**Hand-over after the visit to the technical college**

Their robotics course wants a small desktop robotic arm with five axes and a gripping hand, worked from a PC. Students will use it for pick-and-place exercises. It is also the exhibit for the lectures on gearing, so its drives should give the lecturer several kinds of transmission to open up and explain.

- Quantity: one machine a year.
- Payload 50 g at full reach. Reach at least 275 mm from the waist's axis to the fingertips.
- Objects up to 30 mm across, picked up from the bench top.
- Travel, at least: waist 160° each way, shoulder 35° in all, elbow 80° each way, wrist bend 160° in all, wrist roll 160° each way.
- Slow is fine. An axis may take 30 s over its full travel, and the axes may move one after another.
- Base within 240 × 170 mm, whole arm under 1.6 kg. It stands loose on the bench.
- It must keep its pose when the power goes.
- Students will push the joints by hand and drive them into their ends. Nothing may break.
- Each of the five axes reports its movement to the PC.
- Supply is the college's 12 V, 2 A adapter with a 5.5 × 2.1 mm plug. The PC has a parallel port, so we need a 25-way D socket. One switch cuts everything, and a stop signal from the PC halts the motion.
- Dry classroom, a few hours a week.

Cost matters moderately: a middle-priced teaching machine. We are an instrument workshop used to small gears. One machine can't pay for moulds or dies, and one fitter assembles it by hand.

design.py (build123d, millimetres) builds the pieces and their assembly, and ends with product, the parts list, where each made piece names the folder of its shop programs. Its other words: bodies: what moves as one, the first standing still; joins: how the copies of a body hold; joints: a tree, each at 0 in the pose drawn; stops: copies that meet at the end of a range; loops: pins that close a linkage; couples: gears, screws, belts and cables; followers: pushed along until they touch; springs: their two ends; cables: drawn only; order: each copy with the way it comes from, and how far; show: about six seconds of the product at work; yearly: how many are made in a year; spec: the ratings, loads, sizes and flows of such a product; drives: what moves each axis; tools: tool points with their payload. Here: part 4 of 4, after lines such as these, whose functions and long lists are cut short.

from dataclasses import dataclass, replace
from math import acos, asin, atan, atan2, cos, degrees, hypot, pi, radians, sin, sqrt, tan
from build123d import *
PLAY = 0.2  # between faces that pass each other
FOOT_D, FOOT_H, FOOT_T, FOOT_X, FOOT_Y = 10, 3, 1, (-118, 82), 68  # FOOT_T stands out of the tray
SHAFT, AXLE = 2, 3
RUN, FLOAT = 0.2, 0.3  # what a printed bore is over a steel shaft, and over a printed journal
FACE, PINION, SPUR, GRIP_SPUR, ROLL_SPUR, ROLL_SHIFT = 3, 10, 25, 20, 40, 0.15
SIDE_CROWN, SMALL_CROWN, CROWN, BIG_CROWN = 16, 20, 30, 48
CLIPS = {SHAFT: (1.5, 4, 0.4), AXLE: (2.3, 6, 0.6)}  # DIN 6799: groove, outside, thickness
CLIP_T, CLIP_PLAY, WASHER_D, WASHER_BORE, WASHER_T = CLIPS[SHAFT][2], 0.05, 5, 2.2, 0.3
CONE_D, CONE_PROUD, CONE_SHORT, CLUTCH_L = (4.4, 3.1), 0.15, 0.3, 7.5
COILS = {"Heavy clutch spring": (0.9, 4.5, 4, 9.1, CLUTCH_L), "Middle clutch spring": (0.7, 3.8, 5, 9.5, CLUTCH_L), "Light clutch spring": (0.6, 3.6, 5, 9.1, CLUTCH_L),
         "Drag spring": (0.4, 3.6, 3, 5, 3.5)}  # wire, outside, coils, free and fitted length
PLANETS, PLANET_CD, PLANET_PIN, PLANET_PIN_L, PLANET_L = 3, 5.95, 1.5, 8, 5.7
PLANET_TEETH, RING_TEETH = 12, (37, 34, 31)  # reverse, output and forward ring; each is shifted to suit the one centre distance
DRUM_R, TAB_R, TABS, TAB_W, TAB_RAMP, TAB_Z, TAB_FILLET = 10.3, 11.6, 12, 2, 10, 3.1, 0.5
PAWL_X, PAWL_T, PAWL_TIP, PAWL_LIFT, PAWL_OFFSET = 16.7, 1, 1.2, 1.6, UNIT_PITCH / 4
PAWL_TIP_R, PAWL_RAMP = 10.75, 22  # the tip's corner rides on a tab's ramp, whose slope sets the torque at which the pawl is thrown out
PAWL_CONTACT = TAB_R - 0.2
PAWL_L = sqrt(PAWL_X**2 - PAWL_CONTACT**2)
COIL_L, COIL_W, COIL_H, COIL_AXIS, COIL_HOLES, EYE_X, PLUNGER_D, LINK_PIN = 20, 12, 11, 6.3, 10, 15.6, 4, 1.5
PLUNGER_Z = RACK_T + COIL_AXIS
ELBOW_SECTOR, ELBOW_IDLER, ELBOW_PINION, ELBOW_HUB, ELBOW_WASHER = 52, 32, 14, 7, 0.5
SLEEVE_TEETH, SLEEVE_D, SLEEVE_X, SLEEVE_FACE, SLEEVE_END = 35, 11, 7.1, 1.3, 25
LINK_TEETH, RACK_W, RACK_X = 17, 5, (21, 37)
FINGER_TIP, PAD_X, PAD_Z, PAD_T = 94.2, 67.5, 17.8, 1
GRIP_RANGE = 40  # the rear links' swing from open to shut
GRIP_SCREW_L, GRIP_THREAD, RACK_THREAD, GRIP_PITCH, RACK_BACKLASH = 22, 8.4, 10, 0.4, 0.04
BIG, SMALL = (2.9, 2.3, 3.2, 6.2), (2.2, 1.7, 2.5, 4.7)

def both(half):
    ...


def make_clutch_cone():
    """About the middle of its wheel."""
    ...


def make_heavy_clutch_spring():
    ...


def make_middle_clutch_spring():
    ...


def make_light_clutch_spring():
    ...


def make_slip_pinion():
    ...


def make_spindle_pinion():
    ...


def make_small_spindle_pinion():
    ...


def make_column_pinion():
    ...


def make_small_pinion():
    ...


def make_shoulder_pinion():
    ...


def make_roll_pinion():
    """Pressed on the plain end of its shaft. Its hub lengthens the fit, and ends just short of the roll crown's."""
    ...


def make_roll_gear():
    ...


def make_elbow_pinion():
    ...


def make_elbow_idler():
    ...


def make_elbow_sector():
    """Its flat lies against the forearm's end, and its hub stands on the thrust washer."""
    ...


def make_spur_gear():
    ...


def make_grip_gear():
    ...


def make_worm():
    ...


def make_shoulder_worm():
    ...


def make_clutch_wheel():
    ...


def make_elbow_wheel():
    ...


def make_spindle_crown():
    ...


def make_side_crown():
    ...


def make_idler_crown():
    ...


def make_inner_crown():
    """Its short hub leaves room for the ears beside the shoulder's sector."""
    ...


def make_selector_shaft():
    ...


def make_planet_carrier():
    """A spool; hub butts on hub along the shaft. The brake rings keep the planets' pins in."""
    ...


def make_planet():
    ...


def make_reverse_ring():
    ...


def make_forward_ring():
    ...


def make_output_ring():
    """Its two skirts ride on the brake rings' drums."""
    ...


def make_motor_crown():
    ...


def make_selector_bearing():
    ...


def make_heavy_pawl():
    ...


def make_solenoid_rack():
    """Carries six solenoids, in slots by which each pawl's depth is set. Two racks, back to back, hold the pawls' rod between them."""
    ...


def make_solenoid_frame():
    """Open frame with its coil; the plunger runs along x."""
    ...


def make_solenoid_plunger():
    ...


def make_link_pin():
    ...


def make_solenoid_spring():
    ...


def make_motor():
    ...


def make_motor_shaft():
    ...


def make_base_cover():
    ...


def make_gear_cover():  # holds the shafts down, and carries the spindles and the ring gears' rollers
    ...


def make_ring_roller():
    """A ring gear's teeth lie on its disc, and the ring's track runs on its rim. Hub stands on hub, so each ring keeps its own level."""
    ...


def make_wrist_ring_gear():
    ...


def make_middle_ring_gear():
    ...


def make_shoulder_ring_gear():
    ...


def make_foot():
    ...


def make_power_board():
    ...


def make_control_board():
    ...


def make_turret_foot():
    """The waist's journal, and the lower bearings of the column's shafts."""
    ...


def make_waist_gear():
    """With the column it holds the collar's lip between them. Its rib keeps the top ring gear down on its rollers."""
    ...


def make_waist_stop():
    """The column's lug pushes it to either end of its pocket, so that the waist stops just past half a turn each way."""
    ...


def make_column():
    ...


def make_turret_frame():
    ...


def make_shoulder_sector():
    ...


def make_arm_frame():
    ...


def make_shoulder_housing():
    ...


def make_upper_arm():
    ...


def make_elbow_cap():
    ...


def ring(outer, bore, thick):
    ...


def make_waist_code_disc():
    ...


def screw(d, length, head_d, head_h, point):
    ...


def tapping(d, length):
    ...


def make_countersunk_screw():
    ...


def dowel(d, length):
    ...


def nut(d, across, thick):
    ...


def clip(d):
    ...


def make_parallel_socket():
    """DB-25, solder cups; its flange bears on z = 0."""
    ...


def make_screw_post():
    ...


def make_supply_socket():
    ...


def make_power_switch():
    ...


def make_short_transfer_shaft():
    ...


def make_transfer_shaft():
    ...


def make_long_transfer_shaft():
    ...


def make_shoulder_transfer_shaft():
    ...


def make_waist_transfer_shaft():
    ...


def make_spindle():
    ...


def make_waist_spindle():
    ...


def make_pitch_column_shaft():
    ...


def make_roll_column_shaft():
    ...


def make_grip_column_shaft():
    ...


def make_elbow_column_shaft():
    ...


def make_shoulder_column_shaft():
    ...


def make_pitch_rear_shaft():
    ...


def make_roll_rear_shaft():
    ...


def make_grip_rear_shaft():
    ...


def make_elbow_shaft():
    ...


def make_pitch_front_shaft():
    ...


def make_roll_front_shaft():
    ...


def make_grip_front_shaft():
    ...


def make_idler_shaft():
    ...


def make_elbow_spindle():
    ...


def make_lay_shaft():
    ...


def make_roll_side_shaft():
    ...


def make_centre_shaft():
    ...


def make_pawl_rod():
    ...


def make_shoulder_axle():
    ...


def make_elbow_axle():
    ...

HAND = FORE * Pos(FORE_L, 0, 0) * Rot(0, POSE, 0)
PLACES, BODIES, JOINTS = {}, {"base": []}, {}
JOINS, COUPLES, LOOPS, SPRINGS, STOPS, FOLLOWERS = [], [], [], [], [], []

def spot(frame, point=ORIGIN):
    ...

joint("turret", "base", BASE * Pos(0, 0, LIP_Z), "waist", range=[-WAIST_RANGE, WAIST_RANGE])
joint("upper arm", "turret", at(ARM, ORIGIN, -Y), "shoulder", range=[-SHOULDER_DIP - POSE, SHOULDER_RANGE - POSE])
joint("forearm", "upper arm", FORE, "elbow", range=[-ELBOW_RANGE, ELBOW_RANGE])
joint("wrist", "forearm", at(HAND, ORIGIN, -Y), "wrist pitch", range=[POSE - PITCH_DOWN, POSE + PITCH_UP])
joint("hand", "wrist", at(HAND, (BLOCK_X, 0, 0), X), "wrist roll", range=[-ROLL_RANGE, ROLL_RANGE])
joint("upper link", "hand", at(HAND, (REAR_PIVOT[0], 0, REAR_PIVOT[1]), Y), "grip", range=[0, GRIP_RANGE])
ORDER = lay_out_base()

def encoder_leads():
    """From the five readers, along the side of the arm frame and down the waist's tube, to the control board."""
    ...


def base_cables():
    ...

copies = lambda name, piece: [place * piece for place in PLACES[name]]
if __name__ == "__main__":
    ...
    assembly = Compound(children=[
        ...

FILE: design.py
        *copies("Side crown", make_side_crown()),  # Side crown
        *copies("Clutch cone", make_clutch_cone()),  # Clutch cone
        *copies("Clutch wheel", make_clutch_wheel()),  # Clutch wheel
        *copies("Heavy clutch spring", make_heavy_clutch_spring()),  # Heavy clutch spring
        *copies("Middle clutch spring", make_middle_clutch_spring()),  # Middle clutch spring
        *copies("Light clutch spring", make_light_clutch_spring()),  # Light clutch spring
        *copies("Washer", ring(WASHER_D, WASHER_BORE, WASHER_T)),  # Washer
        *copies("Shaft clip", clip(SHAFT)),  # Shaft clip
        *copies("Roll pinion", make_roll_pinion()),  # Roll pinion
        *copies("Spindle crown", make_spindle_crown()),  # Spindle crown
        *copies("Lay shaft", make_lay_shaft()),  # Lay shaft
        *copies("Worm", make_worm()),  # Worm
        *copies("Roll side shaft", make_roll_side_shaft()),  # Roll side shaft
        *copies("Slip pinion", make_slip_pinion()),  # Slip pinion
        *copies("Centre shaft", make_centre_shaft()),  # Centre shaft
        *copies("Arm frame", make_arm_frame()),  # Arm frame
        *copies("Shoulder housing", make_shoulder_housing()),  # Shoulder housing
        *copies("Upper arm", make_upper_arm()),  # Upper arm
        *copies("Idler crown", make_idler_crown()),  # Idler crown
        *copies("Pitch front shaft", make_pitch_front_shaft()),  # Pitch front shaft
        *copies("Spur gear", make_spur_gear()),  # Spur gear
        *copies("Pitch rear shaft", make_pitch_rear_shaft()),  # Pitch rear shaft
        *copies("Roll front shaft", make_roll_front_shaft()),  # Roll front shaft
        *copies("Roll rear shaft", make_roll_rear_shaft()),  # Roll rear shaft
        *copies("Grip front shaft", make_grip_front_shaft()),  # Grip front shaft
        *copies("Grip rear shaft", make_grip_rear_shaft()),  # Grip rear shaft
        *copies("Grip gear", make_grip_gear()),  # Grip gear
        *copies("Roll gear", make_roll_gear()),  # Roll gear
        *copies("Elbow sector", make_elbow_sector()),  # Elbow sector
        *copies("Elbow idler", make_elbow_idler()),  # Elbow idler
        *copies("Elbow pinion", make_elbow_pinion()),  # Elbow pinion
        *copies("Elbow washer", ring(ELBOW_HUB, AXLE + RUN, ELBOW_WASHER)),  # Elbow washer
        *copies("Idler shaft", make_idler_shaft()),  # Idler shaft
        *copies("Elbow spindle", make_elbow_spindle()),  # Elbow spindle
        *copies("Elbow wheel", make_elbow_wheel()),  # Elbow wheel
        *copies("Elbow shaft", make_elbow_shaft()),  # Elbow shaft
        *copies("Elbow axle", make_elbow_axle()),  # Elbow axle
        *copies("Elbow cap", make_elbow_cap()),  # Elbow cap
        *copies("Countersunk screw", make_countersunk_screw()),  # Countersunk screw
        *copies("Turret frame", make_turret_frame()),  # Turret frame
        *copies("Column", make_column()),  # Column
        *copies("Turret foot", make_turret_foot()),  # Turret foot
        *copies("Waist gear", make_waist_gear()),  # Waist gear
        *copies("Waist stop", make_waist_stop()),  # Waist stop
        *copies("Waist code disc", make_waist_code_disc()),  # Waist code disc
        *copies("Inner crown", make_inner_crown()),  # Inner crown
        *copies("Shoulder sector", make_shoulder_sector()),  # Shoulder sector
        *copies("Pitch column shaft", make_pitch_column_shaft()),  # Pitch column shaft
        *copies("Wrist ring gear", make_wrist_ring_gear()),  # Wrist ring gear
        *copies("Column pinion", make_column_pinion()),  # Column pinion
        *copies("Small pinion", make_small_pinion()),  # Small pinion
        *copies("Shoulder pinion", make_shoulder_pinion()),  # Shoulder pinion
        *copies("Roll column shaft", make_roll_column_shaft()),  # Roll column shaft
        *copies("Grip column shaft", make_grip_column_shaft()),  # Grip column shaft
        *copies("Middle ring gear", make_middle_ring_gear()),  # Middle ring gear
        *copies("Elbow column shaft", make_elbow_column_shaft()),  # Elbow column shaft
        *copies("Shoulder column shaft", make_shoulder_column_shaft()),  # Shoulder column shaft
        *copies("Shoulder worm", make_shoulder_worm()),  # Shoulder worm
        *copies("Shoulder ring gear", make_shoulder_ring_gear()),  # Shoulder ring gear
        *copies("Shoulder axle", make_shoulder_axle()),  # Shoulder axle
        *copies("Axle clip", clip(AXLE)),  # Axle clip
        *copies("Base cover", make_base_cover()),  # Base cover
        *copies("Screw 2.9 x 13", tapping(2.9, 13)),  # Screw 2.9 x 13
        *copies("Selector shaft", make_selector_shaft()),  # Selector shaft
        *copies("Planet carrier", make_planet_carrier()),  # Planet carrier
        *copies("Planet pin", dowel(PLANET_PIN, PLANET_PIN_L)),  # Planet pin
        *copies("Planet", make_planet()),  # Planet
        *copies("Reverse ring", make_reverse_ring()),  # Reverse ring
        *copies("Output ring", make_output_ring()),  # Output ring
        *copies("Forward ring", make_forward_ring()),  # Forward ring
        *copies("Motor crown", make_motor_crown()),  # Motor crown
        *copies("Selector bearing", make_selector_bearing()),  # Selector bearing
        *copies("Foot", make_foot()),  # Foot
        *copies("Spindle", make_spindle()),  # Spindle
        *copies("Short transfer shaft", make_short_transfer_shaft()),  # Short transfer shaft
        *copies("Spindle pinion", make_spindle_pinion()),  # Spindle pinion
        *copies("Small spindle pinion", make_small_spindle_pinion()),  # Small spindle pinion
        *copies("Shoulder transfer shaft", make_shoulder_transfer_shaft()),  # Shoulder transfer shaft
        *copies("Transfer shaft", make_transfer_shaft()),  # Transfer shaft
        *copies("Long transfer shaft", make_long_transfer_shaft()),  # Long transfer shaft
        *copies("Waist spindle", make_waist_spindle()),  # Waist spindle
        *copies("Waist transfer shaft", make_waist_transfer_shaft()),  # Waist transfer shaft
        *copies("Motor", make_motor()),  # Motor
        *copies("Motor shaft", make_motor_shaft()),  # Motor shaft
        *copies("Pawl rod", make_pawl_rod()),  # Pawl rod
        *copies("Solenoid rack", make_solenoid_rack()),  # Solenoid rack
        *copies("Solenoid frame", make_solenoid_frame()),  # Solenoid frame
        *copies("Solenoid plunger", make_solenoid_plunger()),  # Solenoid plunger
        *copies("Solenoid spring", make_solenoid_spring()),  # Solenoid spring
        *copies("Link pin", make_link_pin()),  # Link pin
        *copies("Heavy pawl", make_heavy_pawl()),  # Heavy pawl
        *copies("Screw M2 x 3", screw(2, 3, 4, 1.6, 0.24)),  # Screw M2 x 3
        *copies("Screw 2.2 x 13", tapping(2.2, 13)),  # Screw 2.2 x 13
        *copies("Screw 2.2 x 6.5", tapping(2.2, 6.5)),  # Screw 2.2 x 6.5
        *copies("Power board", make_power_board()),  # Power board
        *copies("Control board", make_control_board()),  # Control board
        *copies("Parallel socket", make_parallel_socket()),  # Parallel socket
        *copies("Supply socket", make_supply_socket()),  # Supply socket
        *copies("Power switch", make_power_switch()),  # Power switch
        *copies("Nut M3", nut(3, 5.5, 2.4)),  # Nut M3
        *copies("Nut M8 x 1", nut(8, 13, 4)),  # Nut M8 x 1
        *copies("Screw post", make_screw_post()),  # Screw post

        *copies("Gear cover", make_gear_cover()),  # Gear cover
        *copies("Ring roller", make_ring_roller()),  # Ring roller
        *copies("Screw 2.9 x 9.5", tapping(2.9, 9.5)),  # Screw 2.9 x 9.5
    ])

TEAL, DARK, GREY, BLUE, ORANGE = "#009b93 paint", "#545454 paint", "#646464 paint", "#0a3a80 paint", "#9a4e18 paint"
DYED, NATURAL = "#505050 plastic", "light grey plastic"
MADE = {
    ("PA12", TEAL): ["Base cover", "Shoulder housing"],
    ("PA12", DARK): ["Tray", "Upper arm", "Forearm"],
    ("PA12", GREY): ["Column"],
    ("PA12", "#262a2a paint"): ["Wrist carrier", "Wrist cover"],
    ("PA12", BLUE): ["Near hand shell", "Far hand shell"],
    ("PA12", ORANGE): ["Finger", "Sector link", "Front link"],
    ("PA12", DYED): ["Turret frame", "Arm frame", "Forearm frame"],
    ("PA12", NATURAL): ["Turret foot", "Gear cover", "Selector bearing", "Solenoid rack", "Waist stop"],
    ("brass C360", "brass"): ["Column pinion", "Small pinion", "Shoulder pinion", "Spur gear", "Roll gear", "Grip gear", "Elbow pinion", "Elbow idler", "Elbow sector", "Thrust collar", "Clutch wheel", "Elbow wheel",
                              "Shoulder sector", "Collar", "Grip rack", "Planet", "Planet carrier", "Ring roller", "Spindle crown", "Side crown", "Pitch crown", "Roll crown"],
    ("acetal (POM)", "grey plastic"): ["Slip pinion", "Spindle pinion", "Small spindle pinion", "Reverse ring", "Output ring", "Forward ring", "Motor crown", "Grip crown",
                                       "Wrist ring gear", "Middle ring gear"],
    ("acetal (POM)", "black plastic"): ["Elbow cap", "Wrist cap", "Idler crown", "Inner crown"],
    ("aluminium 7075-T6", "aluminium"): ["Hand sleeve", "Waist gear"],
    ("free-cutting steel 11SMnPb30", "steel"): ["Worm", "Shoulder worm", "Selector shaft", "Pinion", "Roll pinion", "Clutch cone", "Shoulder ring gear"],
    ("spring steel", "steel"): list(COILS),
    ("alloy steel 42CrMo4", "steel"): ["Shoulder axle"],
    ("stainless steel 304", "stainless steel"): ["Grip screw"] + [piece for piece in PLACES if piece.lower().endswith(("shaft", "spindle", "axle", "rod")) and piece not in ("Selector shaft", "Shoulder axle", "Motor shaft")],
    ("brass C260", "brass"): ["Heavy pawl"],
    ("rubber", "#303030 rubber"): ["Finger pad"],
    ("FR4", "green"): ["Power board", "Control board"],
}
PIECES = {piece: {"folder": piece.lower().replace(" ", "_"), "material": material, "finish": finish} for (material, finish), pieces in MADE.items() for piece in pieces}
PIECES["Grip sector"] = {**PIECES["Grip rack"], "folder": "grip_sector"}  # brass, as its rack
PIECES["Grip screw"]["threads"] = [{"male": True, "d": SHAFT, "pitch": GRIP_PITCH, "from": [0, 0, GRIP_SCREW_L], "to": [0, 0, GRIP_SCREW_L - GRIP_THREAD]}]
PIECES["Grip rack"]["threads"] = [{"male": False, "d": SHAFT, "pitch": GRIP_PITCH, "from": [RACK_X[0], 0, 0], "to": [RACK_X[0] + RACK_THREAD, 0, 0]}]
MOTOR = "small brushed DC motor 280, 12 V, 9500 rpm"
SOLENOID = "open-frame pull solenoid 20 x 12 x 11, 12 V 3 W, hold 4 N, with return spring"
READER_NAME = "reflective optical encoder reader, {} lines to the inch, two channels, 5 V 15 mA, with lead and JST SH plug"
BEARING = "thrust ball bearing F2-6M, 2 x 6 x 3"
PIECES.update({
    "Motor": {"bought": MOTOR, "material": "steel", "finish": "zinc steel", "grams": 41.5},
    "Motor shaft": {"bought": MOTOR, "material": "steel", "finish": "steel"},
    "Solenoid frame": {"bought": SOLENOID, "material": "steel", "finish": "zinc steel", "grams": 10.2,
                       "threads": [{"male": False, "d": 2, "pitch": 0.4, "from": [x, 0, 0], "to": [x, 0, 1]} for x in both(COIL_HOLES / 2)]},
    "Solenoid plunger": {"bought": SOLENOID, "material": "steel", "finish": "steel"},
    "Solenoid spring": {"bought": SOLENOID, "material": "spring steel", "finish": "steel"},
    "Code disc": {"bought": "reflective code disc, 256 lines, 133 to the inch, 19.4 x 5.6", "material": "stainless steel", "finish": "chrome"},
    "Waist code disc": {"bought": "reflective code disc, 256 lines, 133 to the inch, 19.4 x 7.7", "material": "stainless steel", "finish": "chrome"},
    "Roll code disc": {"bought": "reflective code disc, 180 lines, 93 to the inch, 21 x 11.1", "material": "stainless steel", "finish": "chrome"},
    "Encoder reader": {"bought": READER_NAME.format(133), "material": "plastic", "finish": "black plastic"},
    "Roll encoder reader": {"bought": READER_NAME.format(93), "material": "plastic", "finish": "black plastic"},
    "Thrust bearing": {"bought": BEARING, "material": "steel", "finish": "steel"},
    "Thrust bearing ring": {"bought": BEARING, "material": "steel", "finish": "steel"},
    "Elbow washer": {"bought": "ptfe washer M3, 3.2 x 7 x 0.5", "material": "PTFE", "finish": "white plastic"},
    "Washer": {"bought": "ISO7089 M2"},
    "Shaft clip": {"bought": "DIN6799 1.5"},
    "Parallel socket": {"bought": "D-sub socket, 25 ways, solder cups", "material": "steel", "finish": "zinc steel", "grams": 11},
    "Screw post": {"bought": "D-sub screw post, M3 x 6", "material": "brass", "finish": "nickel", "threads": [{"male": True, "d": 3, "pitch": 0.5, "from": [0, 0, 0], "to": [0, 0, -6]}]},
    "Supply socket": {"bought": "JACK 5.5x2.1"},
    "Power switch": {"bought": "SWITCH rocker"},
    "Foot": {"bought": f"FOOT {FOOT_D}x{FOOT_H}"},
    "Planet pin": {"bought": "ISO2338 1.5x8"},
    "Link pin": {"bought": "slotted spring pin ISO 8752 1.5 x 4", "material": "spring steel", "finish": "oiled spring steel"},
    "Pivot pin": {"bought": "ISO2338 2x18"},
    "Knuckle pin": {"bought": "ISO2338 2x22"},
    "Screw M2 x 3": {"bought": "ISO7045 M2x3"},
    "Countersunk screw": {"bought": "countersunk tapping screw ISO 7050, 2.2 x 9.5", "material": "steel", "finish": "zinc steel",
                          "threads": [{"male": True, "d": SMALL[0], "pitch": -0.8, "from": [0, 0, -1.1], "to": [0, 0, -9.5]}]},
    "Axle clip": {"bought": "DIN6799 2.3"},
    "Nut M3": {"bought": "ISO4032 M3"},
    "Nut M8 x 1": {"bought": "ISO4035 M8x1"},
    **{f"Screw {d} x {length}": {"bought": f"TAPPING {d}x{length}"} for d, length in ((2.2, 6.5), (2.2, 9.5), (2.2, 13), (2.9, 9.5), (2.9, 13))},
})

# The motor gives 4 N mm at 0.45 A and 6600 rpm, under a third of its stall, for the seconds that a step lasts; lightly loaded it runs at 8000 rpm.
# It turns the selector's top toward the solenoids, so that a tab pulls on its pawl. A caught ring gears the output ring down 11.3 to 1, either way.
# Teeth, worms, cones and bearings get lithium grease with PTFE; the selector's hubs and planet pins get light oil.
MOTOR_NMM, MOTOR_RPM, SELECTOR_EFFICIENCY, GREASED = 4, 8000, 0.36, 0.12
SELECTOR_RATIO = BIG_CROWN / PINION * RING_TEETH[1] / (RING_TEETH[1] - RING_TEETH[2])
PLUNGER_N, FRICTION_ANGLE, BRAKE_SHARE = 3.5, 8.5, 1.2  # the solenoid's hold less its spring; brass on acetal; the reverse ring's torque over the output ring's


def pawl_nmm():
    """The output ring's torque at which a tab's ramp throws the pawl's tip out."""
    tab = TAB_W / 2 - (PAWL_TIP_R - DRUM_R + PLAY) * tan(radians(TAB_RAMP))
    slope = radians(TAB_RAMP - FRICTION_ANGLE) + (tab + PAWL_TIP / 2) / PAWL_TIP_R
    return PLUNGER_N * PLUNGER_Z * PAWL_TIP_R / ((PAWL_L - PAWL_TIP / 2) * sin(slope) + (PAWL_CONTACT - PAWL_TIP_R) * cos(slope)) / BRAKE_SHARE


def cone_nmm(spring):
    """The torque at which a cone clutch slips: its cone's friction, and its clip's."""
    wire, outside, coils, free, fitted = COILS[spring]
    force = 81500 * wire**4 / (8 * (outside - wire) ** 3 * coils) * (free - fitted)
    return GREASED * force * (sum(CONE_D) / 4 / sin(atan((CONE_D[0] - CONE_D[1]) / 2 / FACE)) + (SHAFT + CLIPS[SHAFT][0]) / 4)


# Joint: its train's ratio and efficiency from the output ring; its clutch's torque, and what the gears beyond the clutch make of that, less their loss.
# The shoulder has no clutch yet, and needs one: pressed at the fingertips, the robot should tip before its brass sector yields, but not if its base is held down or someone leans on the upper arm.
DRIVES = {"waist": (34, 0.24, cone_nmm("Heavy clutch spring") * 11), "shoulder": (66.7, 0.2, None), "elbow": (50.4, 0.12, cone_nmm("Heavy clutch spring") * 3.3),
          "wrist pitch": (70, 0.07, cone_nmm("Middle clutch spring") * 3.8), "wrist roll": (53.2, 0.07, cone_nmm("Middle clutch spring") * 4), "grip": (139, 0.08, cone_nmm("Light clutch spring") * 8)}


def drive(name, ratio, efficiency, slips):
    """The peak is the torque at which the joint's clutch slips or its pawl is thrown out; the rating is 1.4 times less, or what the motor gives."""
    peak = min(pawl_nmm() * ratio * efficiency, slips or float("inf"))
    rated = min(peak / 1.4, MOTOR_NMM * SELECTOR_RATIO * SELECTOR_EFFICIENCY * ratio * efficiency)
    return {"joint": name, "by": ["Motor-1", "Motor shaft-1"], "rated": round(rated / 1000, 2), "peak": round(peak / 1000, 2), "speed": round(6 * MOTOR_RPM / SELECTOR_RATIO / ratio)}


# The hand's sleeve rolls round the standing roll crown as the wrist pitches, and the next step rolls the hand back.
ROLL_BY_PITCH = -CROWN / SLEEVE_TEETH
SHOW = [({"waist": 50}, 0.7), ({"wrist pitch": -30, "wrist roll": round(-30 * ROLL_BY_PITCH)}, 0.5), ({"wrist roll": 0}, 0.3), ({"shoulder": -20}, 0.6), ({"grip": GRIP_RANGE}, 0.5), ({"shoulder": 10}, 0.6),
        ({"waist": -30}, 0.8), ({"elbow": -70}, 0.7), ({"wrist pitch": 40, "wrist roll": round(70 * ROLL_BY_PITCH)}, 0.6), ({"wrist roll": 180}, 0.8), ({"grip": 0}, 0.4)]

product = {
    "name": "Five-axis arm",
    "yearly": 1,
    "pieces": PIECES,
    "bodies": BODIES,
    "joins": JOINS,
    "joints": list(JOINTS.values()),
    "couples": COUPLES,
    "loops": LOOPS,
    "springs": SPRINGS,
    "stops": STOPS,
    "followers": FOLLOWERS,
    "drives": [drive(name, *numbers) for name, numbers in DRIVES.items()],
    "tools": [{"on": "Near hand shell-1", "at": spot(HAND, ((PAD_X + FINGER_TIP) / 2, 0, 0)), "payload_kg": 0.05}],
    # Supply: an outside adapter, 12 V 2 A, through the socket and the rocker switch, which cuts everything, to J1 of the power board; fuse 2 A.
    # 12 V rail: the motor (0.45 A, 1.3 A stalled; resettable fuse 0.65 A, MOSFET Q13 with diode; J2, two wires on a JST EH plug), which runs only during a step,
    # and twelve solenoids (0.25 A, one at a time, and for 20 s at most; a MOSFET and diode each; J4 to J15, two wires each on a JST PH plug).
    # 5 V rail: L7805 on the power board, 0.1 A, over the 16-way bus (J3 to J1) to the control board, whose decoder commands the drivers over the same bus.
    # Encoders of waist, shoulder, elbow, pitch and roll: 5 V 15 mA each, four-core leads to J3 to J7 of the control board, port A.
    # PC: the 25-way socket and a 14-way lead to J2 of the control board, where all its inputs are pulled up to 5 V; its stop line gates the motor off, and goes to the non-maskable interrupt. There are no brakes and no fan.
    "cables": encoder_leads() + base_cables(),
    "order": ORDER,
    "show": [{"move": move, "seconds": seconds} for move, seconds in SHOW],
    "spec": {"grams": 1400, "volts": 12},
}
